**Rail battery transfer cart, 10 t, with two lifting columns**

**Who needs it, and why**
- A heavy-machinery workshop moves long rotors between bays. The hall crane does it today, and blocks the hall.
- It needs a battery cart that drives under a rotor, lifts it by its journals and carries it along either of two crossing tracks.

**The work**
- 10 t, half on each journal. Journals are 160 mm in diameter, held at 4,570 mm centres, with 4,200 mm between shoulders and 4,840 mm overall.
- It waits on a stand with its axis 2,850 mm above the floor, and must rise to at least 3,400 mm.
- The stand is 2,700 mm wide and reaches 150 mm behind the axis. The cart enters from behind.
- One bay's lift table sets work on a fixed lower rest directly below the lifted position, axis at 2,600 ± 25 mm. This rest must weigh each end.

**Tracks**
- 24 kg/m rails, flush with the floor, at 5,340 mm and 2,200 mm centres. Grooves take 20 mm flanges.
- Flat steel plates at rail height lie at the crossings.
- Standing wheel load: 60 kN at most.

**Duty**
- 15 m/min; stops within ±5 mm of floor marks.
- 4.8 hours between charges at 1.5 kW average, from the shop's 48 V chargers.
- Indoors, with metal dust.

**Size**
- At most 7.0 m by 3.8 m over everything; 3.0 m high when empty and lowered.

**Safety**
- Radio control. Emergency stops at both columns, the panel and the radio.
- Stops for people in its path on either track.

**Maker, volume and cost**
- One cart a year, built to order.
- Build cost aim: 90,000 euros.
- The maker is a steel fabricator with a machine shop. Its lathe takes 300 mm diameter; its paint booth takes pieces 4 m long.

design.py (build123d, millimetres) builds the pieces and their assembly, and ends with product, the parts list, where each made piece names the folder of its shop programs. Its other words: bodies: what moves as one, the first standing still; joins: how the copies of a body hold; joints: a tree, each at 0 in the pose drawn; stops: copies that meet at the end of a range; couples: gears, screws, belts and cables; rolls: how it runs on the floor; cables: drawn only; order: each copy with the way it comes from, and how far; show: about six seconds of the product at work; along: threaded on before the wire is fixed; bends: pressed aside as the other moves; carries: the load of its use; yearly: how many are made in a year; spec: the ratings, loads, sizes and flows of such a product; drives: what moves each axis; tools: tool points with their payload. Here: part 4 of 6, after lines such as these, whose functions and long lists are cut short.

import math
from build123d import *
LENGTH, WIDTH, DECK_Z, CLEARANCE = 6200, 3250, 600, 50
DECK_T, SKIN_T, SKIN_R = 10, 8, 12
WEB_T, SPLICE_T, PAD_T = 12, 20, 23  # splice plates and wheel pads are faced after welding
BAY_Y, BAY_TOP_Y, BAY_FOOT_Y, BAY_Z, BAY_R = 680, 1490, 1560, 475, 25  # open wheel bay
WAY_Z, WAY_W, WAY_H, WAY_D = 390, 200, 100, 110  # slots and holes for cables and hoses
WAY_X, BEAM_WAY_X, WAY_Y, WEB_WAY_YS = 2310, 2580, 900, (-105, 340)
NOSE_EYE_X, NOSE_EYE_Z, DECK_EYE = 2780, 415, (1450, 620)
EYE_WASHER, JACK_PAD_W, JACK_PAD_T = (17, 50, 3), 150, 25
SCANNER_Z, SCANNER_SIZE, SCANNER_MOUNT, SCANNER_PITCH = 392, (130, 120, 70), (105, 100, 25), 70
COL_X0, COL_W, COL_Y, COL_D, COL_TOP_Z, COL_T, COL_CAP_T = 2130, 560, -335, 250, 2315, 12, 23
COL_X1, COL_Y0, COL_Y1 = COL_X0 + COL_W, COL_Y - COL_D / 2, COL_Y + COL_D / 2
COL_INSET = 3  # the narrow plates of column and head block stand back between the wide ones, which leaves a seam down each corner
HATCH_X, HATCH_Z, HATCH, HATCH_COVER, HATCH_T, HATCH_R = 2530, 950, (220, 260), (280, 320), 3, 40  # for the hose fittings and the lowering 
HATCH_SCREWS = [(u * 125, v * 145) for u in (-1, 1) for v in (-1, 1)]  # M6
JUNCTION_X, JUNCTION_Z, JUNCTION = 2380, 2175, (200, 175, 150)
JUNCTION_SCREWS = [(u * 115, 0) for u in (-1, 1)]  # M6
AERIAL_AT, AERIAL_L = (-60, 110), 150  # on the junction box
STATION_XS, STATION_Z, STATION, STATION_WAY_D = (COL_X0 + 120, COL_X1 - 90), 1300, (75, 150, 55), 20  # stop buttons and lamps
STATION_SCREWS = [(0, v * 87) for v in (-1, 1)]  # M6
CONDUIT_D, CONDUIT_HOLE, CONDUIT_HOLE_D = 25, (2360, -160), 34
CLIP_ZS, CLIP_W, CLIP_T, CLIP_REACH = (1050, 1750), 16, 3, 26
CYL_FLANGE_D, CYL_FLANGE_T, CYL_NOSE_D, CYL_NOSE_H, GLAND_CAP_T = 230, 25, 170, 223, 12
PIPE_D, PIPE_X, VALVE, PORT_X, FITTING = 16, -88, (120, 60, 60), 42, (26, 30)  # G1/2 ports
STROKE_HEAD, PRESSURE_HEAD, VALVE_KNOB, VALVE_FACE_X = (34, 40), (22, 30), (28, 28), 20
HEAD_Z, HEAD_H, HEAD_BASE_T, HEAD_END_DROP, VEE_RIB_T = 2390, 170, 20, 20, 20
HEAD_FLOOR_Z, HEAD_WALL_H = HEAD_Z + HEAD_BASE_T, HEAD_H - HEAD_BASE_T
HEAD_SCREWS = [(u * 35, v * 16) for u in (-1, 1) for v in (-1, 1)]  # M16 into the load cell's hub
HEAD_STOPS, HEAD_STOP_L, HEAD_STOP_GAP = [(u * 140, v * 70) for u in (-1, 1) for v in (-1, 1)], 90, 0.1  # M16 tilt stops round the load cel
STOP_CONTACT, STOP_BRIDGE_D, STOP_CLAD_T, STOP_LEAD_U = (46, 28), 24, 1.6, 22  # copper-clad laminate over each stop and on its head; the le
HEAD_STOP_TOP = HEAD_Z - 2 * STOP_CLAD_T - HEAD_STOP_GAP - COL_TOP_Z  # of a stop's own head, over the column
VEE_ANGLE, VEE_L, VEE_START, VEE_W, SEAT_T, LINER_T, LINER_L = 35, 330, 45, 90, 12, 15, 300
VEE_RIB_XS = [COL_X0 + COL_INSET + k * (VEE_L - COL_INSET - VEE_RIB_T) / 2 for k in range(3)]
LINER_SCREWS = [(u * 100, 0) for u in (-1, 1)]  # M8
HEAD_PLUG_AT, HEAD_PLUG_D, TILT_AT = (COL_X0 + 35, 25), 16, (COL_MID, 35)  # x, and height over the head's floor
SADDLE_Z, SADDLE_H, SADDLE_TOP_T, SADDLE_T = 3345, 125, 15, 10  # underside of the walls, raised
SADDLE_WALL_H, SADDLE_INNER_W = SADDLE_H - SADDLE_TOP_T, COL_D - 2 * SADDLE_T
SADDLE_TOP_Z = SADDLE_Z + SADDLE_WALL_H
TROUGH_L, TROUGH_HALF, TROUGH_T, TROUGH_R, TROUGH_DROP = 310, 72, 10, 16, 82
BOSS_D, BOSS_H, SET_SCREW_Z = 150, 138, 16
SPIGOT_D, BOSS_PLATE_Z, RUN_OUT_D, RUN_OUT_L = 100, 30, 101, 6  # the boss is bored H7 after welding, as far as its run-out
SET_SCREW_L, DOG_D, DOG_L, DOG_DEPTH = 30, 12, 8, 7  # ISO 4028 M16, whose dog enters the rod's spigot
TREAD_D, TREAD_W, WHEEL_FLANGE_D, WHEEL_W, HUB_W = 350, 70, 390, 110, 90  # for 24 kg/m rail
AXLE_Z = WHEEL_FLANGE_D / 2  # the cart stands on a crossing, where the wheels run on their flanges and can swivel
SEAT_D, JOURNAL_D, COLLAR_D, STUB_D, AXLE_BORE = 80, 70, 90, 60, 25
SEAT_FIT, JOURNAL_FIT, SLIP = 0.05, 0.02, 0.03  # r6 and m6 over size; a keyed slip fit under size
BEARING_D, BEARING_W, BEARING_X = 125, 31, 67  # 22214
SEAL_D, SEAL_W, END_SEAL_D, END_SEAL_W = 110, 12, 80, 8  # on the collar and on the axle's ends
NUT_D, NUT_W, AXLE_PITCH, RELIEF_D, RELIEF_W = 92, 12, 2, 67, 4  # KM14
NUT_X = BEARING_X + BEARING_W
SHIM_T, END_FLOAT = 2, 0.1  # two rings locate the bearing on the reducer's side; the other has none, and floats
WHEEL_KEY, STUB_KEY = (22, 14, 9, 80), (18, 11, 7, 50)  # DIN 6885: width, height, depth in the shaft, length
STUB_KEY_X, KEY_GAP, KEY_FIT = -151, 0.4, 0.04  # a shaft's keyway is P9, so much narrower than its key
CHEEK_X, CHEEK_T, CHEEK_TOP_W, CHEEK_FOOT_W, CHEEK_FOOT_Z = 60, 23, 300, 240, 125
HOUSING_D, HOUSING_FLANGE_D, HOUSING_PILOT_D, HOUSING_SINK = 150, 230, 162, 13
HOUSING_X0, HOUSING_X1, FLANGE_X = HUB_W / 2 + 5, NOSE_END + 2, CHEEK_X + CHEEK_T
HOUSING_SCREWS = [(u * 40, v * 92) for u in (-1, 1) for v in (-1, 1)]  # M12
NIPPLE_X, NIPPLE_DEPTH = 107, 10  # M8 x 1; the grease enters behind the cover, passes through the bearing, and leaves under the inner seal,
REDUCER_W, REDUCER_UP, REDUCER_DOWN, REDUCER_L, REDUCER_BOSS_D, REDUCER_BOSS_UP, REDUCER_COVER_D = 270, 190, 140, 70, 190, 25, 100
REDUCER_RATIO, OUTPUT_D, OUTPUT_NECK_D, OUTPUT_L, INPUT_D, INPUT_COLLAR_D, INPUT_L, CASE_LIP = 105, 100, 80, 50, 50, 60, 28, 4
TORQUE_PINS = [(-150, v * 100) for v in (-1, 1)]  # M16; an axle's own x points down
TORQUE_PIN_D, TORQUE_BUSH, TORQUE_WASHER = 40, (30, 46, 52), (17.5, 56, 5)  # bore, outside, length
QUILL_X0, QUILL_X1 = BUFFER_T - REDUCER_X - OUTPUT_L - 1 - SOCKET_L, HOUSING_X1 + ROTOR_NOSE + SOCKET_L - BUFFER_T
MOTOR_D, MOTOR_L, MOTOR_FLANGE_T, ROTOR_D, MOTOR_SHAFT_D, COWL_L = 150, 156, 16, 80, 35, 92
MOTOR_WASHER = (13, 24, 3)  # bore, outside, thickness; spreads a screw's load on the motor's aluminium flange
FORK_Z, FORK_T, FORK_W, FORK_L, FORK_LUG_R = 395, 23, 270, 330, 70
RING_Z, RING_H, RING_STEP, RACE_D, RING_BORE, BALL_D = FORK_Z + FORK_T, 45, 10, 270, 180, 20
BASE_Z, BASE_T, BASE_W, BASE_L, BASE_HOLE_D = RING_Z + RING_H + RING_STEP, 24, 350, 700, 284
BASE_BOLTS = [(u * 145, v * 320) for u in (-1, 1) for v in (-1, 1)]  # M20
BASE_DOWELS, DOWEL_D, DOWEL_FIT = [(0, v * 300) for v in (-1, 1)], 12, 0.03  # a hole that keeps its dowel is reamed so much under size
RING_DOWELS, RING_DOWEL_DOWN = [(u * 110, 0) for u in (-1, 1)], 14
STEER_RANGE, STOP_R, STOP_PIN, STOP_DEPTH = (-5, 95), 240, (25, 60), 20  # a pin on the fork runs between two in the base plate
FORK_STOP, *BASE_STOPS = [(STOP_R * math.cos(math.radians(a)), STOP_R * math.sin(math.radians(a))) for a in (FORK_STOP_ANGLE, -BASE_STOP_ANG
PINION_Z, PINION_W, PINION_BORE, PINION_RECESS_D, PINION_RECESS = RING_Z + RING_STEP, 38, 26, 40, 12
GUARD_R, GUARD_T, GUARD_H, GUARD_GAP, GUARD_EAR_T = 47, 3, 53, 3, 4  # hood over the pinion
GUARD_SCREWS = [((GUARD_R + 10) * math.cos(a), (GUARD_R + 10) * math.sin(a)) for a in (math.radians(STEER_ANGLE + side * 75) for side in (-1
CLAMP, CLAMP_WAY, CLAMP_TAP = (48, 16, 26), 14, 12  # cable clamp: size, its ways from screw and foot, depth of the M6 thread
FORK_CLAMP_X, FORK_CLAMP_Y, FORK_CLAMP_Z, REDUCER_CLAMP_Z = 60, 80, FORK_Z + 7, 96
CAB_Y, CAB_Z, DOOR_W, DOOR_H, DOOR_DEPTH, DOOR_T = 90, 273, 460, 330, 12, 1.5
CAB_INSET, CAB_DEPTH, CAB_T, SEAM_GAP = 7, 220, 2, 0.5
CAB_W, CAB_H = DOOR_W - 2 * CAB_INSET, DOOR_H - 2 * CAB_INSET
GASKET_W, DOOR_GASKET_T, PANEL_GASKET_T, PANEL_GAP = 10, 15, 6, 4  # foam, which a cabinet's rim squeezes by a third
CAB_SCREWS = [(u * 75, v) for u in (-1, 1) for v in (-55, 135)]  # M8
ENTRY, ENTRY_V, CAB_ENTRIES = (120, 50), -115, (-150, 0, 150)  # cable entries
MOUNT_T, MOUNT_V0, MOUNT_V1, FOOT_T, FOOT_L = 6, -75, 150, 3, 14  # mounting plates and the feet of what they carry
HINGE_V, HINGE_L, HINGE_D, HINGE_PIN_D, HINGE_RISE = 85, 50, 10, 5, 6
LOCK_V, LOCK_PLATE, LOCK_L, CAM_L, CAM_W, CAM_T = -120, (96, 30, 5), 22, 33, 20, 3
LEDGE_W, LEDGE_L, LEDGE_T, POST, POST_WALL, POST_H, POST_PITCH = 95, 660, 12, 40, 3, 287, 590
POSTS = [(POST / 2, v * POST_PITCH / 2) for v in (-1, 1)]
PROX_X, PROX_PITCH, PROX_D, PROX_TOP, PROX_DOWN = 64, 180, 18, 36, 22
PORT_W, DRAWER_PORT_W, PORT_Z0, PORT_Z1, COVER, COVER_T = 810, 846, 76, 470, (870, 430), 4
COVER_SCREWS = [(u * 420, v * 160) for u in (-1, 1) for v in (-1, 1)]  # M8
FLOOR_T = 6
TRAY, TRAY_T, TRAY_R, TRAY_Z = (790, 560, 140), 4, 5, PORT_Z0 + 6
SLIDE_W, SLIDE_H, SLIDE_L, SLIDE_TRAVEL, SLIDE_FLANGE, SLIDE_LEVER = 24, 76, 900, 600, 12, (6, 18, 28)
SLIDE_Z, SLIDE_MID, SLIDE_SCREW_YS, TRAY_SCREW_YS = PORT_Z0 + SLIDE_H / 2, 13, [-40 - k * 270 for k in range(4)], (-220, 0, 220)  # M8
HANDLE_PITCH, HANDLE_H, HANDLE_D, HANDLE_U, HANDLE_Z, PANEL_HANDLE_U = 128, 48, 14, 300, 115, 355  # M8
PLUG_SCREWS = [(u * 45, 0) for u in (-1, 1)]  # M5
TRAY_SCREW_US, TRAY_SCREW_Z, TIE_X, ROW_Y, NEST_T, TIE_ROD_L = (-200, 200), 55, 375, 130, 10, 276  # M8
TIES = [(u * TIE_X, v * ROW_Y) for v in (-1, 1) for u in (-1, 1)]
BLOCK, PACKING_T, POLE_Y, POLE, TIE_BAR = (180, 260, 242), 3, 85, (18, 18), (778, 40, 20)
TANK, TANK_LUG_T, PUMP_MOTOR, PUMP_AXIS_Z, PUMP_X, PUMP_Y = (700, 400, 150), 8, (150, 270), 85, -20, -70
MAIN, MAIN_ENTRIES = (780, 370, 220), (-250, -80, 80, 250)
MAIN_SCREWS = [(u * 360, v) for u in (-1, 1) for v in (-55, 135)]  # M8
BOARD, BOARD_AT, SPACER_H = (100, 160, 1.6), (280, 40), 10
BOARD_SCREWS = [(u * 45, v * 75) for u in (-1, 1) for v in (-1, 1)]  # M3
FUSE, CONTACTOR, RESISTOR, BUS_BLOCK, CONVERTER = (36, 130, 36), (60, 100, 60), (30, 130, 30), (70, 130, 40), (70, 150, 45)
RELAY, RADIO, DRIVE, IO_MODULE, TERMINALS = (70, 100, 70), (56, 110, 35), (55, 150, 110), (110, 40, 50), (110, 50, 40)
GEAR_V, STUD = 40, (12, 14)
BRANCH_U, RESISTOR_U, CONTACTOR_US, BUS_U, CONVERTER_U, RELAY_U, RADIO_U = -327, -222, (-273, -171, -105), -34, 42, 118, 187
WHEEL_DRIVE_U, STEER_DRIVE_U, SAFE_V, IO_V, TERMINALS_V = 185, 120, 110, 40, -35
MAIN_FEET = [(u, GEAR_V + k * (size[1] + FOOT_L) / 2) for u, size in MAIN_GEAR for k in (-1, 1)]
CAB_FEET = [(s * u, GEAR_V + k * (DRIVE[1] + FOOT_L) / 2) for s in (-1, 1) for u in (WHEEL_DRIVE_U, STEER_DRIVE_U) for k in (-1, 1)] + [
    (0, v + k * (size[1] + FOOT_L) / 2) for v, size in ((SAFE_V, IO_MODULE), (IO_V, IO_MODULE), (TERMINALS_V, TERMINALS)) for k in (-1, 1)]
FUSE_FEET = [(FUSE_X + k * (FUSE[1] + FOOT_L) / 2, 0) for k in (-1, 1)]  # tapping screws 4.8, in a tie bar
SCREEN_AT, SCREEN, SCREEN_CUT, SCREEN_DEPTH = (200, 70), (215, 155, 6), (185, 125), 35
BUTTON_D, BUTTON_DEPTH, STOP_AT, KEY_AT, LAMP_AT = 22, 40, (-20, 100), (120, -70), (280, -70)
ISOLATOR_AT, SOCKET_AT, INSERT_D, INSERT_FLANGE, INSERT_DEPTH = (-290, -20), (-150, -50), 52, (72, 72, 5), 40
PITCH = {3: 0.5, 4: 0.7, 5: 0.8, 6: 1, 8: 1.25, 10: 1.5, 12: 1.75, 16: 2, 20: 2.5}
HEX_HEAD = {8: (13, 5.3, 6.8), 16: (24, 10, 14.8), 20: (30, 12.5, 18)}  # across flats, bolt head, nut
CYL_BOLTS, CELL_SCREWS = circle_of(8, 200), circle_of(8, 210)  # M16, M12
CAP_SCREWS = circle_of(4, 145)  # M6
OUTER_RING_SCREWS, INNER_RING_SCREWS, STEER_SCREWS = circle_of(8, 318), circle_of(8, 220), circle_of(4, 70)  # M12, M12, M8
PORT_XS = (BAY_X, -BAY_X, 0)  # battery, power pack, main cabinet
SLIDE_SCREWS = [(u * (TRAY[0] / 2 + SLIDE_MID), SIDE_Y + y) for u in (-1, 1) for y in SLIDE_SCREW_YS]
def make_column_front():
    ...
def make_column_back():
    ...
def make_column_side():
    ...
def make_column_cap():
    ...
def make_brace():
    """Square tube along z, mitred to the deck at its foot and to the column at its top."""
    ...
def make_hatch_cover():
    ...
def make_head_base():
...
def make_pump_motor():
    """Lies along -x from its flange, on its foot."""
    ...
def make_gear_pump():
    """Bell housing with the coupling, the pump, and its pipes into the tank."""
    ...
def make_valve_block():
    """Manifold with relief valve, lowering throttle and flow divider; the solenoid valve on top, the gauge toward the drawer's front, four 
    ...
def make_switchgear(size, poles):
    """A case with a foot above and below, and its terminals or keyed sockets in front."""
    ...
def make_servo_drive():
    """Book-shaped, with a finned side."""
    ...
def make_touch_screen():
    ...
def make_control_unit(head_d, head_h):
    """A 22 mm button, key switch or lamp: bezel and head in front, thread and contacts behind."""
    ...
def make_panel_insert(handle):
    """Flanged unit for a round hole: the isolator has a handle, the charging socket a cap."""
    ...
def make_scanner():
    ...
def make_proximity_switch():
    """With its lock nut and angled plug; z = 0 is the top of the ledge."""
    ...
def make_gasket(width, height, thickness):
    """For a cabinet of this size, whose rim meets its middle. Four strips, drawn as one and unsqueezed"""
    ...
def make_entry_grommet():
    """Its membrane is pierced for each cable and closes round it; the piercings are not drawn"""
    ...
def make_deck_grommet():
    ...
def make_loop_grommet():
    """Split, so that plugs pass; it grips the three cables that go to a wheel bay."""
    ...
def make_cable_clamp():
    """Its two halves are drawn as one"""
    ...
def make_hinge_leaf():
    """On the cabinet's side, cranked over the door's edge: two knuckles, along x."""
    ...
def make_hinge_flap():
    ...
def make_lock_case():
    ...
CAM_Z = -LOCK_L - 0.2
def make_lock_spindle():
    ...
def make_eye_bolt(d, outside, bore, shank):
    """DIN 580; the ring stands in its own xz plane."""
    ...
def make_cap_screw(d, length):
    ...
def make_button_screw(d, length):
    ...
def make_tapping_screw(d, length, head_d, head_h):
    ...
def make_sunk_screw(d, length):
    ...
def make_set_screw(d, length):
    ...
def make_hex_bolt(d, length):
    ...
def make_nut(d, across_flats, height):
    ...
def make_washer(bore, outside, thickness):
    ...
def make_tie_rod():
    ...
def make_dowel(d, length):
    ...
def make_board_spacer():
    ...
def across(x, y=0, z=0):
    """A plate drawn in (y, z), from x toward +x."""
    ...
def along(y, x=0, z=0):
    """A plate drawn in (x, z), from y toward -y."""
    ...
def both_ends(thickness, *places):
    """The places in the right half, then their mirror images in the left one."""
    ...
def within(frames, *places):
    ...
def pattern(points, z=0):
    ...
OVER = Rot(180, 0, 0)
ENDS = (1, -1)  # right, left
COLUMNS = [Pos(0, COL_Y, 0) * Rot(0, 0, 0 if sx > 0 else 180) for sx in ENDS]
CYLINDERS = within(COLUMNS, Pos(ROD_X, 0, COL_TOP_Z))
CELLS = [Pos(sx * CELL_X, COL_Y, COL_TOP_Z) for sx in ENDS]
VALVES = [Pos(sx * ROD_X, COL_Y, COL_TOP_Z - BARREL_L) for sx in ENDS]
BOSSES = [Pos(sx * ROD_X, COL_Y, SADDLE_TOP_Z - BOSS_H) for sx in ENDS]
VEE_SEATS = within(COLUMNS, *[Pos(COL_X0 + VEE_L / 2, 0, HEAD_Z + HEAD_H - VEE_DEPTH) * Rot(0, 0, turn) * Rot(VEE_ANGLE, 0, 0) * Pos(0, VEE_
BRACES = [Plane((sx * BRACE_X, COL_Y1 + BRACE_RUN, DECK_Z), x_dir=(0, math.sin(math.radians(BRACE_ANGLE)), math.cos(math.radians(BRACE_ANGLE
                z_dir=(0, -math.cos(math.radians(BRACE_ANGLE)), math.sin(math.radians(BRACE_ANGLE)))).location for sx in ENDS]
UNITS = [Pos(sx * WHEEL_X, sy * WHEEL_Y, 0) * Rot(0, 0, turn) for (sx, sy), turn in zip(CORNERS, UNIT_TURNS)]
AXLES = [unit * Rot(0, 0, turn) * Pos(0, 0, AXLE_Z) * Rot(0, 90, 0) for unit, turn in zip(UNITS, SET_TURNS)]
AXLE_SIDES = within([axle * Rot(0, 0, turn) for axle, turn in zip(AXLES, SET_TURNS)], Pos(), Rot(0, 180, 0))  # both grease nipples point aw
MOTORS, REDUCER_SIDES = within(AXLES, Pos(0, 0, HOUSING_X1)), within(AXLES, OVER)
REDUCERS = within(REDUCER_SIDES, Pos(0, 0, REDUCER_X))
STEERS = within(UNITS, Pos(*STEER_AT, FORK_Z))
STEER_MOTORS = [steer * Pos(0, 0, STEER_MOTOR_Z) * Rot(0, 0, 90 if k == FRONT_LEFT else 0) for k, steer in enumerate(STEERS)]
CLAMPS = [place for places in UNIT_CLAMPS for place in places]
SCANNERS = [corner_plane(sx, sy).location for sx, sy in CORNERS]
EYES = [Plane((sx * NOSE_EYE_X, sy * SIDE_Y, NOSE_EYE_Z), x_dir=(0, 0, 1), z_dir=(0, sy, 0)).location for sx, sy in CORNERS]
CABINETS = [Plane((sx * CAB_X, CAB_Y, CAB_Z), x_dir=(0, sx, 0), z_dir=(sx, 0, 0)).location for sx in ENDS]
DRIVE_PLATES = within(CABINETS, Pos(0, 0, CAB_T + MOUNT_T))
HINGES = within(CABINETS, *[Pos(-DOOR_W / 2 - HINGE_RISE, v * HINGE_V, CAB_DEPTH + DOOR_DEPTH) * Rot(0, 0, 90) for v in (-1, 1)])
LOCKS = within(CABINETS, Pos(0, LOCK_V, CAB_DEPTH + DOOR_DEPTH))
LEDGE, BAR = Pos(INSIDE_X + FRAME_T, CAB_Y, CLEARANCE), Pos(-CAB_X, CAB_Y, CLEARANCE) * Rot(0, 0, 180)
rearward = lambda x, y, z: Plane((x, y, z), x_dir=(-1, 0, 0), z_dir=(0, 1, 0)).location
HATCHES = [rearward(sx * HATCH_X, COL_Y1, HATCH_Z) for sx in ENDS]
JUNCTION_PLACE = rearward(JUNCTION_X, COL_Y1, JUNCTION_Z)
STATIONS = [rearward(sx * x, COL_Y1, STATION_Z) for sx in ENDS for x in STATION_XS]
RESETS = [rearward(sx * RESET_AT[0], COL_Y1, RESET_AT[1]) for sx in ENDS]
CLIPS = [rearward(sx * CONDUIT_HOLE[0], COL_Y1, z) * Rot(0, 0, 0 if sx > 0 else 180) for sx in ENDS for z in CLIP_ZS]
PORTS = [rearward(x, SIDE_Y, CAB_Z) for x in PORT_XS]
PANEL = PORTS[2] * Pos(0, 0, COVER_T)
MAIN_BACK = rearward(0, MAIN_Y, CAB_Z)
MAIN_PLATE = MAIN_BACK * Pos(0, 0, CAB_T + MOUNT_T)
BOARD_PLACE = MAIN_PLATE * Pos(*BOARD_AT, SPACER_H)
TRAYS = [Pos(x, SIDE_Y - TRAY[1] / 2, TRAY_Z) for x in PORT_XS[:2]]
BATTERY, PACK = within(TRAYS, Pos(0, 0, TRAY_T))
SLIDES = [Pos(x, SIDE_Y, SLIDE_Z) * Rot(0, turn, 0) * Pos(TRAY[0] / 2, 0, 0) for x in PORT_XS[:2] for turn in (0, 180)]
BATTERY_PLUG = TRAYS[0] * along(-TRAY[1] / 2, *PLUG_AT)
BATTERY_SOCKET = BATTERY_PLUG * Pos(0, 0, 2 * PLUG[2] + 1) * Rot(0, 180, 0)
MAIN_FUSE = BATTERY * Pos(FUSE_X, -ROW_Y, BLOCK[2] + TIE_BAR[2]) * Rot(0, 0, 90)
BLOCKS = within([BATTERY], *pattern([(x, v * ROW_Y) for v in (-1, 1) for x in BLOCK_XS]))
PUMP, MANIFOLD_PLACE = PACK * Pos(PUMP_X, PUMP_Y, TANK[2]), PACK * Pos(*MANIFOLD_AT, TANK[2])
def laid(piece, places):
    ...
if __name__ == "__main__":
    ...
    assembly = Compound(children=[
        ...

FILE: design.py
        *laid(make_ledge_post(), within([LEDGE], *pattern(POSTS, LEDGE_T))),  # Ledge post
        *laid(make_post_cap(), within([LEDGE], *pattern(POSTS, LEDGE_T + POST_H))),  # Post cap
        *laid(make_proximity_switch(), [ledge * Pos(x, y, LEDGE_T) * Rot(0, 0, 0 if y > 0 else 180) for ledge, holes in ((LEDGE, PROX_HOLES), (BAR, PROX_HOLES[1:3])) for x, y in holes]),  # Proximity switch
        *laid(make_eye_bolt(16, 63, 35, 27), EYES),  # Towing eye
        *laid(make_washer(*EYE_WASHER), within(EYES, OVER * Pos(0, 0, SKIN_T))),  # Eye washer
        *laid(make_nut(16, *HEX_HEAD[16][::2]), within(EYES, OVER * Pos(0, 0, SKIN_T + EYE_WASHER[2]))),  # Eye nut
        *laid(make_eye_bolt(10, 45, 25, 17), [Pos(-DECK_EYE[0], DECK_EYE[1], DECK_Z) * Rot(0, 0, 20)]),  # Deck eye
        *laid(make_scanner_mount(), SCANNERS),  # Scanner mount
        *laid(make_scanner(), within(SCANNERS, Pos(0, 0, SCANNER_MOUNT[2]))),  # Scanner
        *laid(make_cap_screw(8, 45), within(SCANNERS, *[OVER * Pos(0, v * SCANNER_PITCH / 2, SKIN_T) for v in (-1, 1)])),  # Scanner screw
        *laid(make_column_front(), both_ends(COL_T, along(COL_Y0 + COL_T))),  # Column front
        *laid(make_column_back(), both_ends(COL_T, along(COL_Y1))),  # Column back
        *laid(make_column_side(), within(COLUMNS, across(COL_X0 + COL_INSET), across(COL_X1 - COL_INSET - COL_T))),  # Column side
        *laid(make_column_cap(), within(COLUMNS, Pos(0, 0, COL_TOP_Z - COL_CAP_T))),  # Column cap
        *laid(make_brace(), BRACES),  # Brace
        *laid(make_hatch_cover(), HATCHES),  # Hatch cover
        *laid(make_button_screw(6, 12), within(HATCHES, *pattern(HATCH_SCREWS, HATCH_T)) + within([JUNCTION_PLACE], *pattern(JUNCTION_SCREWS, FOOT_T))),  # Hatch screw
        *laid(make_junction_box(), [JUNCTION_PLACE]),  # Junction box
        *laid(make_aerial(), [JUNCTION_PLACE * Pos(AERIAL_AT[0], JUNCTION[1] / 2, AERIAL_AT[1]) * Rot(-90, 0, 0)]),  # Aerial
        *laid(make_station_box(), STATIONS),  # Station box
        *laid(make_station_head(30, 40, 30), within(STATIONS, Pos(0, -STATION[1] / 4, STATION[2]))),  # Station button
        *laid(make_station_head(56, 50, 35), within(STATIONS, Pos(0, STATION[1] / 4, STATION[2]))),  # Station lamp
        *laid(make_button_screw(6, 12), within(STATIONS, *pattern(STATION_SCREWS, FOOT_T))),  # Station screw
        *laid(make_control_unit(24, 16), RESETS),  # Reset button
        *laid(make_conduit_clip(), CLIPS),  # Conduit clip
        *laid(make_button_screw(6, 12), within(CLIPS, Pos(CLIP_REACH, 0, CLIP_T))),  # Clip screw
        *laid(make_deck_grommet(), [Pos(sx * CONDUIT_HOLE[0], CONDUIT_HOLE[1], DECK_Z) for sx in ENDS]),  # Deck grommet
        *laid(make_cylinder_barrel(), CYLINDERS),  # Cylinder barrel
        *laid(make_cylinder_gland(), CYLINDERS),  # Cylinder gland
        *laid(make_gland_cap(), within(CYLINDERS, Pos(0, 0, CYL_NOSE_H))),  # Gland cap
        *laid(make_piston_rod(), CYLINDERS),  # Piston rod
        *laid(make_holding_valve(), VALVES),  # Holding valve
        *laid(make_sensor_head(*STROKE_HEAD), within(VALVES, Pos(0, 0, -VALVE[2]))),  # Stroke sensor
        *laid(make_sensor_head(*PRESSURE_HEAD), within(VALVES, along(VALVE[1] / 2, VALVE_FACE_X, -VALVE[2] / 2))),  # Pressure sensor
        *laid(make_cap_screw(16, 45), within(CYLINDERS, *pattern(CYL_BOLTS, CYL_FLANGE_T))),  # Cylinder screw
        *laid(make_load_cell(), CELLS),  # Load cell
        *laid(make_cap_screw(12, 70), within(CELLS, *pattern(CELL_SCREWS, CELL_GRIP))),  # Cell screw
        *laid(make_hex_bolt(16, HEAD_STOP_L), within(CELLS, *pattern(HEAD_STOPS, HEAD_STOP_TOP - HEX_HEAD[16][1]))),  # Tilt stop
        *laid(make_nut(16, *HEX_HEAD[16][::2]), within(CELLS, *pattern(HEAD_STOPS))),  # Stop nut
        *laid(make_stop_bridge(), within(CELLS, *pattern(HEAD_STOPS, HEAD_STOP_TOP))),  # Stop bridge
        *laid(make_stop_contact(), within(CELLS, *[Pos(u, v, HEAD_Z - STOP_CLAD_T - COL_TOP_Z) * Rot(0, 0, 0 if u < 0 else 180) for u, v in HEAD_STOPS])),  # Stop contact
        *laid(make_head_base(), within(COLUMNS, Pos(0, 0, HEAD_Z))),  # Head base
        *laid(make_head_side(), both_ends(COL_T, along(COL_Y0 + COL_T, z=HEAD_FLOOR_Z))),  # Head side
        *laid(make_head_back(), both_ends(COL_T, along(COL_Y1, z=HEAD_FLOOR_Z))),  # Head back
        *laid(make_threaded_unit(HEAD_PLUG_D, COL_T, 22, 8), [along(COL_Y0, sx * HEAD_PLUG_AT[0], HEAD_FLOOR_Z + HEAD_PLUG_AT[1]) for sx in ENDS]),  # Head plug
        *laid(make_threaded_unit(PROX_D, 25, 24, 30), [rearward(sx * TILT_AT[0], COL_Y1, HEAD_FLOOR_Z + TILT_AT[1]) for sx in ENDS]),  # Tilt switch
        *laid(make_head_end(), within(COLUMNS, across(COL_X1 - COL_INSET - COL_T, z=HEAD_FLOOR_Z))),  # Head end
        *laid(make_vee_rib(), within(COLUMNS, *[across(x, z=HEAD_FLOOR_Z) for x in VEE_RIB_XS])),  # Vee rib
        *laid(make_vee_seat(), VEE_SEATS),  # Vee seat
        *laid(make_vee_liner(), within(VEE_SEATS, Pos(0, 0, SEAT_T))),  # Vee liner
        *laid(make_sunk_screw(8, 25), within(VEE_SEATS, *pattern(LINER_SCREWS, SEAT_T + LINER_T))),  # Liner screw
        *laid(make_cap_screw(16, 45), within(CELLS, *pattern(HEAD_SCREWS, HEAD_FLOOR_Z - COL_TOP_Z))),  # Head screw
        *laid(make_saddle_top(), within(COLUMNS, Pos(0, 0, SADDLE_TOP_Z))),  # Saddle top
        *laid(make_saddle_side(), within(COLUMNS, along(-SADDLE_INNER_W / 2, z=SADDLE_Z), along(COL_D / 2, z=SADDLE_Z))),  # Saddle side
        *laid(make_saddle_end(), within(COLUMNS, across(COL_X0 + TROUGH_L, z=SADDLE_Z), across(COL_X1 - SADDLE_T, z=SADDLE_Z))),  # Saddle end
        *laid(make_trough_rib(), within(COLUMNS, across(COL_X0, z=SADDLE_Z), across(COL_X0 + TROUGH_L / 2, z=SADDLE_Z))),  # Trough rib
        *laid(make_saddle_trough(), within(COLUMNS, across(COL_X0, z=SADDLE_Z + SADDLE_H - TROUGH_DROP))),  # Saddle trough
        *laid(make_saddle_boss(), BOSSES),  # Saddle boss
        *laid(make_boss_plate(), within(COLUMNS, Pos(0, 0, SADDLE_Z + BOSS_PLATE_Z))),  # Boss plate
        *laid(make_set_screw(16, SET_SCREW_L), within(BOSSES, along(DOG_DEPTH - SPIGOT_D / 2 - SET_SCREW_L, z=SET_SCREW_Z))),  # Saddle set screw
        *laid(make_base_plate(), within(UNITS, Pos(0, 0, BASE_Z))),  # Base plate
        *laid(make_pad_shim(), within(UNITS, Pos(0, 0, BASE_Z + BASE_T))),  # Pad shim
        *laid(make_dowel(*STOP_PIN), within(UNITS, Pos(*FORK_STOP, RING_Z - STOP_DEPTH), *pattern(BASE_STOPS, BASE_Z + STOP_DEPTH - STOP_PIN[1]))),  # Stop pin
        *laid(make_hex_bolt(20, 45), within(UNITS, *[place * OVER for place in pattern(BASE_BOLTS, BASE_Z)])),  # Base bolt
        *laid(make_dowel(DOWEL_D, 36), within(UNITS, *pattern(BASE_DOWELS, BASE_Z + 2))),  # Base dowel
        *laid(make_ring_gear(), within(UNITS, Pos(0, 0, RING_Z))),  # Ring gear
        *laid(make_ring_inner(), within(UNITS, Pos(0, 0, RING_Z))),  # Ring inner
        *laid(make_cap_screw(12, 50), within(UNITS, *[place * OVER for place in pattern(OUTER_RING_SCREWS, RING_Z + RING_STEP + RING_SINK)])),  # Outer ring screw
        *laid(make_cap_screw(12, 50), within(UNITS, *pattern(INNER_RING_SCREWS, RING_Z + RING_H - RING_SINK))),  # Inner ring screw
        *laid(make_dowel(DOWEL_D, 36), within(UNITS, *pattern(RING_DOWELS, RING_Z - RING_DOWEL_DOWN))),  # Ring dowel
        *laid(make_fork_top(), within(UNITS, Pos(0, 0, FORK_Z))),  # Fork top
        *laid(make_fork_cheek(), within(UNITS, *[Rot(0, 0, turn) * across(CHEEK_X, z=AXLE_Z) for turn in (0, 180)])),  # Fork cheek
        *laid(make_wheel(), AXLES),  # Wheel
        *laid(make_axle(), AXLES),  # Axle
        *laid(make_key(WHEEL_KEY), within(AXLES, Pos(SEAT_D / 2 - WHEEL_KEY[2], 0, 0))),  # Wheel key
        *laid(make_key(STUB_KEY), within(AXLES, Pos(STUB_D / 2 - STUB_KEY[2], 0, STUB_KEY_X))),  # Reducer key
        *laid(make_axle_spacer(), within(AXLES, Pos(0, 0, HUB_W / 2))),  # Axle spacer
        *laid(make_shaft_seal(COLLAR_D, SEAL_D, SEAL_W), within(AXLE_SIDES, Pos(0, 0, HOUSING_X0 + SEAL_W) * OVER)),  # Shaft seal
        *laid(make_bearing_inner(), within(AXLE_SIDES, Pos(0, 0, BEARING_X))),  # Bearing inner
        *laid(make_bearing_outer(), within(AXLE_SIDES, Pos(0, 0, BEARING_X))),  # Bearing outer
        *laid(make_bearing_shim(), within(REDUCER_SIDES, Pos(0, 0, BEARING_X - SHIM_T), Pos(0, 0, NUT_X))),  # Bearing shim
        *laid(make_locknut(), within(AXLE_SIDES, Pos(0, 0, NUT_X))),  # Locknut
        *laid(make_bearing_housing(), AXLE_SIDES),  # Bearing housing
        *laid(make_cap_screw(12, 50), within(REDUCER_SIDES, *pattern(HOUSING_SCREWS, HOUSING_X1 - HOUSING_SINK))),  # Housing screw
        *laid(make_bearing_cover(), AXLE_SIDES),  # Bearing cover
        *laid(make_shaft_seal(STUB_D - SLIP, END_SEAL_D, END_SEAL_W), within(AXLE_SIDES, Pos(0, 0, CAP_FACE) * OVER)),  # End seal
        *laid(make_sunk_screw(6, 20), within(AXLE_SIDES, *pattern(CAP_SCREWS, CAP_FACE))),  # Bearing screw
        *laid(make_grease_nipple(), within(AXLE_SIDES, along(-HOUSING_FLANGE_D / 2, z=NIPPLE_X))),  # Grease nipple
        *laid(make_reducer_case(), REDUCERS),  # Reducer case
        *laid(make_reducer_output(), REDUCERS),  # Reducer output
        *laid(make_reducer_input(), within(REDUCERS, Pos(0, 0, OUTPUT_L + 1))),  # Reducer input
        *laid(make_torque_pin(), within(REDUCER_SIDES, *pattern(TORQUE_PINS))),  # Torque pin
        *laid(make_torque_bush(), within(REDUCER_SIDES, *pattern(TORQUE_PINS, BUSH_X))),  # Torque bush
        *laid(make_washer(*TORQUE_WASHER), within(REDUCER_SIDES, *pattern(TORQUE_PINS, BUSH_X + TORQUE_BUSH[2]))),  # Torque washer
        *laid(make_cap_screw(16, 120), within(REDUCER_SIDES, *pattern(TORQUE_PINS, BUSH_X + TORQUE_BUSH[2] + TORQUE_WASHER[2]))),  # Reducer screw
        *laid(make_quill_shaft(), within(AXLES, Pos(0, 0, QUILL_X0))),  # Quill shaft
        *laid(make_quill_buffer(), within(AXLES, Pos(0, 0, QUILL_X1), Pos(0, 0, QUILL_X0) * OVER)),  # Quill buffer
        *laid(make_drive_motor(), MOTORS),  # Drive motor
        *laid(make_drive_rotor(), MOTORS),  # Drive rotor
        *laid(make_brake_disc(), within(MOTORS, Pos(0, 0, MOTOR_L))),  # Brake disc
        *laid(make_brake_plate(), within(MOTORS, Pos(0, 0, BRAKE_PLATE_Z))),  # Brake plate
        *laid(make_brake_coil(), within(MOTORS, Pos(0, 0, BRAKE_COIL_Z))),  # Brake coil
        *laid(make_brake_lever(), within(MOTORS, Pos(0, 0, BRAKE_LEVER_Z))),  # Brake lever
        *laid(make_wheel_encoder(), within(MOTORS, Pos(0, 0, ENCODER_Z))),  # Wheel encoder
        *laid(make_motor_cowl(), within(MOTORS, Pos(0, 0, MOTOR_L))),  # Motor cowl
        *laid(make_washer(*MOTOR_WASHER), within(MOTORS, *pattern(HOUSING_SCREWS, MOTOR_FLANGE_T))),  # Motor washer
        *laid(make_cap_screw(12, 80), within(MOTORS, *pattern(HOUSING_SCREWS, MOTOR_FLANGE_T + MOTOR_WASHER[2]))),  # Motor screw
        *laid(make_steer_gearbox(), STEERS),  # Steer gearbox
        *laid(make_steer_adapter(), within(STEERS, Pos(0, 0, ADAPTER_Z))),  # Steer adapter
        *laid(make_steer_motor(), STEER_MOTORS),  # Steer motor
        *laid(make_steer_rotor(), STEER_MOTORS),  # Steer rotor
        *laid(make_steer_shaft(), STEERS),  # Steer shaft
        *laid(make_cap_screw(8, 35), within(STEERS, *pattern(STEER_SCREWS, FORK_T))),  # Steer screw
        *laid(make_steer_pinion(), within(STEERS, Pos(0, 0, STEER_SHOULDER))),  # Steer pinion
        *laid(make_washer(8.4, 35, 3), within(STEERS, Pos(0, 0, STEER_SHOULDER + PINION_W - PINION_RECESS))),  # Pinion washer
        *laid(make_cap_screw(8, 20), within(STEERS, Pos(0, 0, STEER_SHOULDER + PINION_W - PINION_RECESS + 3))),  # Pinion screw
        *laid(make_pinion_guard(), within(STEERS, Pos(0, 0, FORK_T))),  # Pinion guard
        *laid(make_cap_screw(5, 12), within(STEERS, *pattern(GUARD_SCREWS, FORK_T + GUARD_EAR_T))),  # Guard screw
        *laid(make_cable_clamp(), CLAMPS),  # Cable clamp
        *laid(make_cap_screw(6, 35), within(CLAMPS, Pos(0, 0, CLAMP[2]))),  # Clamp screw
        *laid(make_loop_grommet(), both_ends(WEB_T, *[along(y, BEAM_WAY_X, WAY_Z) for y in (WEB_T - BAY_Y, BAY_Y)])),  # Loop grommet
        *laid(make_end_cabinet(), CABINETS),  # End cabinet
        *laid(make_cabinet_door(), within(CABINETS, Pos(0, 0, CAB_DEPTH + DOOR_DEPTH) * Rot(0, 180, 0))),  # Cabinet door
        *laid(make_gasket(CAB_W, CAB_H, DOOR_GASKET_T), within(CABINETS, Pos(0, 0, CAB_DEPTH + DOOR_DEPTH - DOOR_T - DOOR_GASKET_T))),  # Door gasket
        *laid(make_hinge_leaf(), HINGES),  # Hinge leaf
        *laid(make_hinge_flap(), HINGES),  # Hinge flap
        *laid(make_dowel(HINGE_PIN_D, HINGE_L), within(HINGES, across(-HINGE_L / 2))),  # Hinge pin
        *laid(make_lock_keeper(), within(LOCKS, Pos(0, CAB_T - CAB_H / 2 - LOCK_V, CAM_Z))),  # Lock keeper
        *laid(make_lock_case(), LOCKS),  # Lock case
        *laid(make_lock_spindle(), LOCKS),  # Lock spindle
        *laid(make_lock_cam(), within(LOCKS, Pos(0, 0, CAM_Z - CAM_T))),  # Lock cam
        *laid(make_cap_screw(5, 10), within(LOCKS, Pos(0, 0, CAM_Z - CAM_T) * Rot(0, 180, 0) * Pos(0, 0, 1))),  # Cam screw
        *laid(make_washer(5.3, 15, 1), within(LOCKS, Pos(0, 0, CAM_Z - CAM_T - 1))),  # Cam washer
        *laid(make_nut(BUTTON_D, 27, 5), within(LOCKS, OVER * Pos(0, 0, DOOR_T)) + within([PANEL], *[place * OVER for place in pattern(BUTTONS, -COVER_T)])),  # Panel nut
        *laid(make_drive_plate(), within(CABINETS, Pos(0, 0, CAB_T))),  # Drive plate
        *laid(make_cap_screw(8, 20), within(DRIVE_PLATES, *pattern(CAB_SCREWS)) + within([MAIN_PLATE], *pattern(MAIN_SCREWS))),  # Cabinet screw
        *laid(make_entry_grommet(), within(CABINETS, *[Pos(u, ENTRY_V, CAB_T) for u in CAB_ENTRIES]) + within([MAIN_BACK], *[Pos(u, ENTRY_V, CAB_T) for u in MAIN_ENTRIES])),  # Entry grommet
        *laid(make_servo_drive(), within(DRIVE_PLATES, *[Pos(u * WHEEL_DRIVE_U, GEAR_V) for u in (-1, 1)])),  # Wheel drive
        *laid(make_servo_drive(), within(DRIVE_PLATES, *[Pos(u * STEER_DRIVE_U, GEAR_V) for u in (-1, 1)])),  # Steer drive
        *laid(make_switchgear(IO_MODULE, 6), within(DRIVE_PLATES, Pos(0, IO_V))),  # Input module
        *laid(make_switchgear(IO_MODULE, 5), within(DRIVE_PLATES, Pos(0, SAFE_V))),  # Safety terminals
        *laid(make_switchgear(TERMINALS, 4), within(DRIVE_PLATES, Pos(0, TERMINALS_V))),  # Fused terminals

        *laid(make_cap_screw(5, 8), within(DRIVE_PLATES, *pattern(CAB_FEET, FOOT_T)) + within([MAIN_PLATE], *pattern(MAIN_FEET, FOOT_T))),  # Gear screw
        *laid(make_main_cabinet(), [MAIN_BACK]),  # Main cabinet
        *laid(make_main_plate(), [MAIN_BACK * Pos(0, 0, CAB_T)]),  # Main plate
        *laid(make_switchgear(FUSE, 2), [MAIN_PLATE * Pos(BRANCH_U, GEAR_V)]),  # Branch fuses
        *laid(make_switchgear(CONTACTOR, 3), [MAIN_PLATE * Pos(u, GEAR_V) for u in CONTACTOR_US]),  # Contactor
        *laid(make_switchgear(RESISTOR, 1), [MAIN_PLATE * Pos(RESISTOR_U, GEAR_V)]),  # Precharge resistor
        *laid(make_switchgear(BUS_BLOCK, 3), [MAIN_PLATE * Pos(BUS_U, GEAR_V)]),  # Bus block
        *laid(make_switchgear(CONVERTER, 3), [MAIN_PLATE * Pos(CONVERTER_U, GEAR_V)]),  # Converter
        *laid(make_switchgear(RELAY, 5), [MAIN_PLATE * Pos(RELAY_U, GEAR_V)]),  # Safety relay
        *laid(make_switchgear(RADIO, 2), [MAIN_PLATE * Pos(RADIO_U, GEAR_V)]),  # Radio receiver
        *laid(make_board_spacer(), within([BOARD_PLACE], *pattern(BOARD_SCREWS, -SPACER_H))),  # Board spacer
        *laid(make_control_board(), [BOARD_PLACE]),  # Control board
        *laid(make_cap_screw(3, 6), within([BOARD_PLACE], *pattern(BOARD_SCREWS, BOARD[2]))),  # Board screw
        *laid(make_operator_panel(), PORTS[2:]),  # Operator panel
        *laid(make_gasket(*MAIN[:2], PANEL_GASKET_T), [PORTS[2] * Pos(0, 0, -PANEL_GASKET_T)]),  # Panel gasket
        *laid(make_touch_screen(), [PANEL * Pos(*SCREEN_AT)]),  # Touch screen
        *laid(make_control_unit(40, 30), [PANEL * Pos(*STOP_AT)]),  # Stop button
        *laid(make_control_unit(20, 20), [PANEL * Pos(*KEY_AT)]),  # Key switch
        *laid(make_control_unit(28, 22), [PANEL * Pos(*LAMP_AT)]),  # Warning lamp
        *laid(make_panel_insert(True), [PANEL * Pos(*ISOLATOR_AT)]),  # Isolator
        *laid(make_panel_insert(False), [PANEL * Pos(*SOCKET_AT)]),  # Charging socket
        *laid(make_button_screw(4, 10), within([PANEL], *pattern(PANEL_SCREWS[:4], SCREEN[2]), *pattern(PANEL_SCREWS[4:], INSERT_FLANGE[2]))),  # Panel screw
        *laid(make_drawer_front(), PORTS[:2]),  # Drawer front
        *laid(make_button_screw(8, 12), within(PORTS[2:], *pattern(COVER_SCREWS, COVER_T))),  # Cover screw
        *laid(make_drawer_tray(), TRAYS),  # Drawer tray
        *laid(make_slide_channel(), SLIDES),  # Slide channel
        *laid(make_slide_runner(), SLIDES),  # Slide runner
        *laid(make_button_screw(8, 16), [Pos(x + u, y, PORT_Z0 - FLOOR_T) * OVER for x in PORT_XS[:2] for u, y in SLIDE_SCREWS]),  # Slide screw
        *laid(make_hex_bolt(8, 16), within(SLIDES, *[Pos(-TRAY_T, y - TRAY[1] / 2, 0) * Rot(0, -90, 0) for y in TRAY_SCREW_YS])),  # Tray screw
        *laid(make_handle(), within(PORTS[:2], *[Pos(u * HANDLE_U, HANDLE_SCREWS[0][1], COVER_T) for u in (-1, 1)]) + within([PANEL], *[Pos(u * PANEL_HANDLE_U, 0) * Rot(0, 0, 90) for u in (-1, 1)])),  # Handle
        *laid(make_hex_bolt(8, 16), within(PORTS[:2], *[place * OVER for place in pattern(HANDLE_SCREWS, -TRAY_T)]) + within(PORTS[2:], *[place * OVER for place in pattern(PANEL_HANDLE_SCREWS)])),  # Handle screw
        *laid(make_button_screw(8, 16), within(PORTS[:2], *pattern(DRAWER_SCREWS, COVER_T))),  # Drawer screw
        *laid(make_nut(8, 14, 6.5), within(PORTS[:2], *[place * OVER for place in pattern(DRAWER_SCREWS, -TRAY_T)])),  # Drawer nut
        *laid(make_drawer_frame(), [BATTERY, PACK]),  # Drawer frame
        *laid(make_battery_packing(), [BATTERY]),  # Battery packing
        *laid(make_battery_block(), BLOCKS),  # Battery block
        *laid(make_pole_cap(), within(BLOCKS, *pattern([(0, -POLE_Y), (0, POLE_Y)], BLOCK[2]))),  # Pole cap
        *laid(make_switchgear(FUSE, 1), [MAIN_FUSE]),  # Main fuse
        *laid(make_tapping_screw(4.8, 13, 9.1, 4), within([BATTERY * Pos(0, -ROW_Y)], *pattern(FUSE_FEET, BLOCK[2] + TIE_BAR[2] + FOOT_T))),  # Fuse screw
        *laid(make_connector(False), [BATTERY_PLUG]),  # Battery plug
        *laid(make_connector(True), [BATTERY_SOCKET]),  # Battery socket
        *laid(make_cap_screw(5, 8), within([BATTERY_PLUG, BATTERY_SOCKET], *pattern(PLUG_SCREWS, FOOT_T))),  # Plug screw
        *laid(make_tie_bar(), within([BATTERY], *pattern([(0, -ROW_Y), (0, ROW_Y)], BLOCK[2]))),  # Tie bar
        *laid(make_tube_plug(), within([BATTERY], *[Pos(0, v * ROW_Y, BLOCK[2] + TIE_BAR[2] / 2) * Rot(0, 0, turn) * across(TIE_BAR[0] / 2) for v in (-1, 1) for turn in (0, 180)])),  # Tube plug
        *laid(make_tie_rod(), within([BATTERY], *pattern(TIES, TIE_ROD_L + 1))),  # Tie rod
        *laid(make_nut(8, HEX_HEAD[8][0], 9), within([BATTERY], *pattern(TIES, BLOCK[2] + TIE_BAR[2]))),  # Tie nut
        *laid(make_oil_tank(), [PACK]),  # Oil tank
        *laid(make_pump_motor(), [PUMP]),  # Pump motor
        *laid(make_gear_pump(), [PUMP]),  # Gear pump
        *laid(make_valve_block(), [MANIFOLD_PLACE]),  # Valve block
        *laid(make_cap_screw(8, 16), within([PACK], *pattern(TIES, NEST_T + TANK_LUG_T))),  # Pack screw
    ])


# ======== The product
# Cut edges within reach are rounded before painting, to 2 mm, and to 0.5 mm on plate of 4 mm or less; the drawings say so in a note, and it is not drawn here
YELLOW, BLACK, GREY = "#f0d41c paint", "#242526 paint", "#c9ccc8 paint"
S235, S355, SHEET, ALLOY = "mild steel S235", "structural steel S355", "steel DC01", "alloy steel 42CrMo4"


def made(material, finish, *names):
    return {name: {"folder": name.lower().replace(" ", "_"), "material": material, "finish": finish} for name in names}


def bought(name, finish, grams, material="steel", threads=()):
    return {"bought": name, "finish": finish, "material": material, "grams": grams, **({"threads": list(threads)} if threads else {})}


def thread(d, z0, z1, at=(0, 0), male=False, pitch=None):
    return {"male": male, "d": d, "pitch": pitch or PITCH[d], "from": [*at, z0], "to": [*at, z1]}


def thread_between(d, start, end):
    return {"male": False, "d": d, "pitch": PITCH[d], "from": list(start), "to": list(end)}


SLEWING_RING = "four-point slewing ring 270 with outer gear, module 4, 100 teeth, sealed"
BEARING = "spherical roller bearing 22214 (70 x 125 x 31)"
REDUCER = "flat shaft-mounted reducer 105:1, 900 N m, hardened gears"
MOTOR = "brushless motor 48 V 750 W 1500 rpm with 8 N m spring-applied brake, hand release and encoder"
GEARMOTOR = "servo gearmotor 48 V 400 W 3000 rpm with brake, absolute encoder and planetary gearbox 250:1, 280 N m, splined shaft in taper roller bearings"
CYLINDER = "non-rotating hydraulic cylinder 125/110 x 750 with load-holding valve, manual lowering, stroke sensor and pressure sensor"
POWER_PACK = "hydraulic power pack 48 V 2.2 kW, 15 L/min, relief at 8 MPa, 30 L, with lowering throttle and flow divider"
LOCK = "quarter-turn cabinet lock M22"
SLIDE = "heavy-duty telescopic slide 76 x 24 x 900, travel 600, 400 kg a pair, with lock-in and lock-out"
STOP_STATION = "emergency stop station, two contacts, with flashing lamp and sounder, 24 V 2 W"
PANEL_THREAD = [thread(BUTTON_D, 0, -16, male=True, pitch=1.5)]
STANDARD = {"Splice bolt": "ISO4017 M20x65", "Splice nut": "ISO4032 M20", "Splice dowel": "ISO2338 20x40", "Eye nut": "ISO4032 M16", "Scanner screw": "ISO4762 M8x45",
            "Hatch screw": "ISO7380 M6x12", "Cylinder screw": "ISO4762 M16x45", "Cell screw": "ISO4762 M12x70", "Liner screw": "ISO10642 M8x25", "Head screw": "ISO4762 M16x45",
            "Base bolt": "ISO4017 M20x45", "Base dowel": "ISO2338 12x36",
            "Outer ring screw": "ISO4762 M12x50", "Inner ring screw": "ISO4762 M12x50", "Ring dowel": "ISO2338 12x36", "Reducer screw": "ISO4762 M16x120",
            "Motor screw": "ISO4762 M12x80", "Steer screw": "ISO4762 M8x35", "Guard screw": "ISO4762 M5x12", "Clamp screw": "ISO4762 M6x35",
            "Pinion screw": "ISO4762 M8x20", "Cam screw": "ISO4762 M5x10", "Cabinet screw": "ISO4762 M8x20",
            "Gear screw": "ISO4762 M5x8", "Board screw": "ISO4762 M3x6", "Panel screw": "ISO7380 M4x10", "Cover screw": "ISO7380 M8x12", "Drawer screw": "ISO7380 M8x16",
            "Tie rod": f"ROD M8x{TIE_ROD_L}", "Tie nut": "ISO7040 M8", "Hinge pin": "ISO2338 5x50", "Pack screw": "ISO4762 M8x16",
            "Bay screw": "ISO7380 M6x12", "Station screw": "ISO7380 M6x12", "Clip screw": "ISO7380 M6x12", "Stop pin": "ISO2338 25x60", "Housing screw": "ISO4762 M12x50", "Bearing screw": "ISO10642 M6x20",
            "Slide screw": "ISO7380 M8x16", "Tray screw": "ISO4017 M8x16", "Handle screw": "ISO4017 M8x16", "Fuse screw": "TAPPING 4.8x13", "Plug screw": "ISO4762 M5x8"}
PIECES = {
    **made(S235, YELLOW, "Centre deck", "End deck", "Front box", "Rear skin", "Bay floor", "Main wall", "Deck rib", "Front skirt right", "Front skirt left", "Rear skirt right",
           "Rear skirt left", "Cabinet frame", "Skirt strip", "Apron", "Step riser", "Step tread", "Sensor ledge", "Ledge post", "Post cap", "Hatch cover", "Brace", "Bay cover", "Sensor bar", "Socket bracket"),
    **made(S355, YELLOW, "Girder web", "Girder flange", "Girder tie", "Cross beam", "Splice plate", "Beam web", "Bulkhead", "Cabinet wall", "Beam diaphragm", "Block front",
           "Block side", "Block diaphragm", "End girder web", "End girder flange", "Pad rib", "Wheel pad", "Column front", "Column back", "Column side", "Column cap", "Head base",
           "Head side", "Head end", "Vee rib", "Vee seat", "Saddle top", "Saddle side", "Saddle end", "Trough rib", "Saddle trough", "Saddle boss", "Boss plate", "End splice plate", "Jack pad", "Head back"),
    **made(S355, BLACK, "Base plate", "Fork top", "Fork cheek", "Bearing housing", "Bearing cover", "Torque pin"),
    **made(S235, BLACK, "Scanner mount"),
    **made(ALLOY, BLACK, "Wheel"),
    **made(ALLOY, "steel", "Axle", "Steer pinion"),
    **made("PA12", "black plastic", "Pinion guard"),
    **made("steel C45", "steel", "Axle spacer", "Quill shaft"),
    **made("phenolic laminate", "#4a2a18 plastic", "Vee liner"),
    **made(SHEET, GREY, "End cabinet", "Cabinet door", "Lock keeper", "Main cabinet"),
    **made(S235, GREY, "Operator panel", "Drawer front", "Drawer tray", "Drawer frame", "Tie bar"),
    **made(S235, "zinc steel", "Lock cam", "Drive plate", "Main plate", "Pad shim"),
    **made("FR4", "green plastic", "Control board", "Stop contact", "Stop bridge"),
    **{name: {"bought": size} for name, size in STANDARD.items()},
    "Tilt stop": {"bought": f"ISO4017 M16x{HEAD_STOP_L}", "finish": "blackened steel"},
    "Stop nut": {"bought": "ISO4032 M16", "finish": "blackened steel"},
    "Saddle set screw": bought(f"dog-point set screw ISO 4028 M16 x {SET_SCREW_L}", "blackened steel", 33, threads=[thread(16, 0, DOG_L - SET_SCREW_L, male=True)]),
    "Ring gear": bought(SLEWING_RING, "blackened steel", 21000),
    "Ring inner": bought(SLEWING_RING, "blackened steel", 11000),
    "Bearing inner": bought(BEARING, "steel", 1000),
    "Bearing outer": bought(BEARING, "steel", 550),
    "Bearing shim": bought("bearing locating ring 113 x 125 x 2", "steel", 35),
    "Shaft seal": bought("radial shaft seal 90 x 110 x 12, NBR", "black rubber", 45, "rubber NBR"),
    "End seal": bought("radial shaft seal 60 x 80 x 8, NBR", "black rubber", 22, "rubber NBR"),
    "Torque bush": bought("rubber torque arm bush 30 x 46 x 52 with collar", "black rubber", 64, "rubber NR"),
    "Torque washer": bought("extra large washer 17.5 x 56 x 5, hardened, 300 HV", "zinc steel", 87),
    "Motor washer": bought("hardened washer EN 14399-6 M12, 13 x 24 x 3, 300 HV", "zinc steel", 7.5),
    "Quill buffer": bought("self-adhesive rubber buffer 12 x 3", "black rubber", 0.4, "rubber NBR"),
    "Eye washer": bought("large washer ISO 7093 M16", "zinc steel", 41),
    "Locknut": bought("self-locking bearing nut KM14, M70 x 2", "steel", 240, threads=[thread(JOURNAL_D, 0, NUT_W, pitch=AXLE_PITCH)]),
    "Wheel key": bought("parallel key DIN 6885 A 22 x 14 x 80", "steel", 180),
    "Reducer key": bought("parallel key DIN 6885 A 18 x 11 x 50", "steel", 72),
    "Pinion washer": bought("shaft end washer 8.4 x 35 x 3", "zinc steel", 21),
    "Grease nipple": bought("grease nipple DIN 71412 A, M8 x 1", "zinc steel", 5, threads=[thread(8, 0, -6, male=True, pitch=1)]),
    "Reducer case": bought(REDUCER, "#34363a paint", 30000, "cast iron", [thread(6, REDUCER_L, REDUCER_L - CLAMP_TAP, (AXLE_Z - REDUCER_CLAMP_Z, 0))]),
    "Reducer output": bought(REDUCER, "steel", 2000),
    "Reducer input": bought(REDUCER, "steel", 400),
    "Drive motor": bought(MOTOR, BLACK, 9000, "aluminium"),
    "Drive rotor": bought(MOTOR, "steel", 3500),
    "Brake disc": bought(MOTOR, "dark grey paint", 250),
    "Brake plate": bought(MOTOR, "steel", 600),
    "Brake coil": bought(MOTOR, "zinc steel", 2000),
    "Brake lever": bought(MOTOR, "zinc steel", 160),
    "Wheel encoder": bought(MOTOR, "black plastic", 200, "aluminium"),
    "Motor cowl": bought(MOTOR, BLACK, 600),
    "Steer gearbox": bought(GEARMOTOR, "#e2d8b4 paint", 5000, threads=[thread(8, 0, -14, at) for at in STEER_SCREWS]),
    "Steer adapter": bought(GEARMOTOR, "#7c2230 paint", 1200, "aluminium"),
    "Steer motor": bought(GEARMOTOR, BLACK, 2200, "aluminium"),
    "Steer rotor": bought(GEARMOTOR, "steel", 700),
    "Steer shaft": bought(GEARMOTOR, "steel", 1400, threads=[thread(8, STEER_SHAFT_TOP, STEER_SHAFT_TOP - 20)]),
    "Cylinder barrel": bought(CYLINDER, BLACK, 58000),
    "Cylinder gland": bought(CYLINDER, "zinc steel", 28000),
    "Gland cap": bought(CYLINDER, "zinc steel", 1300),
    "Piston rod": bought(CYLINDER, "chrome", 119000),
    "Holding valve": bought(CYLINDER, "zinc steel", 3400),
    "Pressure sensor": bought(CYLINDER, "steel", 80),
    "Stroke sensor": bought(CYLINDER, "aluminium", 100, "aluminium"),
    "Load cell": bought("pancake load cell 10 t, 3 kN m off its axis, with amplifier, 24 V, 4 to 20 mA", BLACK, 18000, threads=[thread(16, HEAD_Z - COL_TOP_Z, HEAD_Z - COL_TOP_Z - 32, at) for at in HEAD_SCREWS]),
    "Junction box": bought("steel junction box 200 x 175 x 150 with weighing transmitter, 24 V 3 W", YELLOW, 3000, threads=[thread_between(10, (AERIAL_AT[0], JUNCTION[1] / 2, AERIAL_AT[1]), (AERIAL_AT[0], JUNCTION[1] / 2 - 4, AERIAL_AT[1]))]),
    "Aerial": bought("whip aerial 433 MHz with M10 stud", "black rubber", 40, "brass", [thread(10, 0, -8, male=True)]),
    "Station box": bought(STOP_STATION, "#e8c400 plastic", 350, "PC"),
    "Station button": bought(STOP_STATION, "red plastic", 40, "PA6"),
    "Station lamp": bought(STOP_STATION, "#e08a18 plastic", 60, "PC"),
    "Conduit clip": bought("one-hole saddle clip for 25 mm conduit", "zinc steel", 30),
    "Head plug": bought("hexagon screw plug DIN 910 M16 x 1.5", "blackened steel", 40, threads=[thread(HEAD_PLUG_D, 0, -COL_T, male=True, pitch=1.5)]),
    "Tilt switch": bought("tilt switch M18, 24 V", "black plastic", 70, "brass", [thread(PROX_D, 0, -25, male=True, pitch=1)]),
    "Towing eye": bought("eye bolt DIN 580 M16", YELLOW, 280, threads=[thread(16, 0, -27, male=True)]),
    "Deck eye": bought("eye bolt DIN 580 M10", "zinc steel", 110, threads=[thread(10, 0, -17, male=True)]),
    "Scanner": bought("safety laser scanner 24 V 5 W with two safety outputs and switched fields, in its guard", "#b4aaa6 paint", 900, "aluminium", [thread(8, 0, 16, (0, v * SCANNER_PITCH / 2)) for v in (-1, 1)]),
    "Proximity switch": bought("magnetic proximity switch M18, 24 V, 70 mm range, with angled plug", "white plastic", 70, "brass", [thread(PROX_D, 0, -PROX_DOWN, male=True, pitch=1)]),
    "Deck grommet": bought("rubber grommet 34 for 25 mm conduit", "black rubber", 12, "rubber EPDM"),
    "Entry grommet": bought("oval membrane cable entry 120 x 50, IP54", "black rubber", 40, "rubber EPDM"),
    "Door gasket": bought("self-adhesive EPDM foam strip 10 x 15", "black rubber", 30, "foam"),
    "Panel gasket": bought("self-adhesive EPDM foam strip 10 x 6", "black rubber", 20, "foam"),
    "Slide channel": bought(SLIDE, "zinc steel", 5800, threads=[thread(8, v * SLIDE_H / 2, v * SLIDE_BAR[2], (SLIDE_MID, y)) for y in SLIDE_SCREW_YS for v in (-1, 1)]),
    "Slide runner": bought(SLIDE, "zinc steel", 6400, threads=[thread_between(8, (0, y - TRAY[1] / 2, 0), (15, y - TRAY[1] / 2, 0)) for y in TRAY_SCREW_YS]),
    "Handle": bought("steel bow handle 128 x 55, tapped M8", "chrome", 230, threads=[thread(8, 0, 18, (u * HANDLE_PITCH / 2, 0)) for u in (-1, 1)]),
    "Loop grommet": bought("split cable entry grommet 110, three ways", "black rubber", 200, "rubber EPDM"),
    "Cable clamp": bought("twin cable clamp 2 x 12", "black plastic", 15, "PP"),
    "Drawer nut": bought("hexagon weld nut DIN 929 M8", GREY, 5, threads=[thread(8, 0, 6.5)]),
    "Hinge leaf": bought("weld-on cranked hinge 50, outer leaf", GREY, 45),
    "Hinge flap": bought("weld-on cranked hinge 50, inner leaf", GREY, 18),
    "Lock case": bought(LOCK, "chrome", 100, "zinc", [thread(BUTTON_D, 0, -LOCK_L, male=True, pitch=1.5)]),
    "Lock spindle": bought(LOCK, "chrome", 30, "zinc", [thread(5, CAM_Z - CAM_T + 0.3, CAM_Z - CAM_T + 12)]),
    "Cam washer": bought("large washer ISO 7093 M5", "zinc steel", 1),
    "Panel nut": bought("panel nut M22 x 1.5", "zinc steel", 10, threads=[thread(BUTTON_D, 0, 5, pitch=1.5)]),
    "Wheel drive": bought("servo drive 48 V, 20 A, 40 A peak, CAN, with brake output and safe torque off", "black plastic", 1100, "aluminium"),
    "Steer drive": bought("servo drive 48 V, 10 A, 30 A peak, CAN, with brake output and safe torque off", "black plastic", 1000, "aluminium"),
    "Input module": bought("CAN input and output module 24 V 2 W, 8 digital and 4 analogue inputs, 8 outputs of 0.5 A", "#3c6ea8 plastic", 200, "PC"),
    "Safety terminals": bought("terminal block 24 V 6 A, ten ways of four poles", "#e8c400 plastic", 150, "PA6"),
    "Fused terminals": bought("fused two-pole terminal block 48 V 100 A, four ways", "grey plastic", 300, "PA6"),
    "Main fuse": bought("ANL fuse 160 A 80 V in its covered holder", "black plastic", 200, "PA6"),
    "Battery plug": bought("blind-mate battery connector 80 V 160 A, half with sunk contacts", "grey plastic", 250, "PA6"),
    "Battery socket": bought("blind-mate battery connector 80 V 160 A, half with pins on a floating insert", "grey plastic", 250, "PA6"),
    "Pole cap": bought("insulating pole cap 18", "black rubber", 8, "rubber EPDM"),
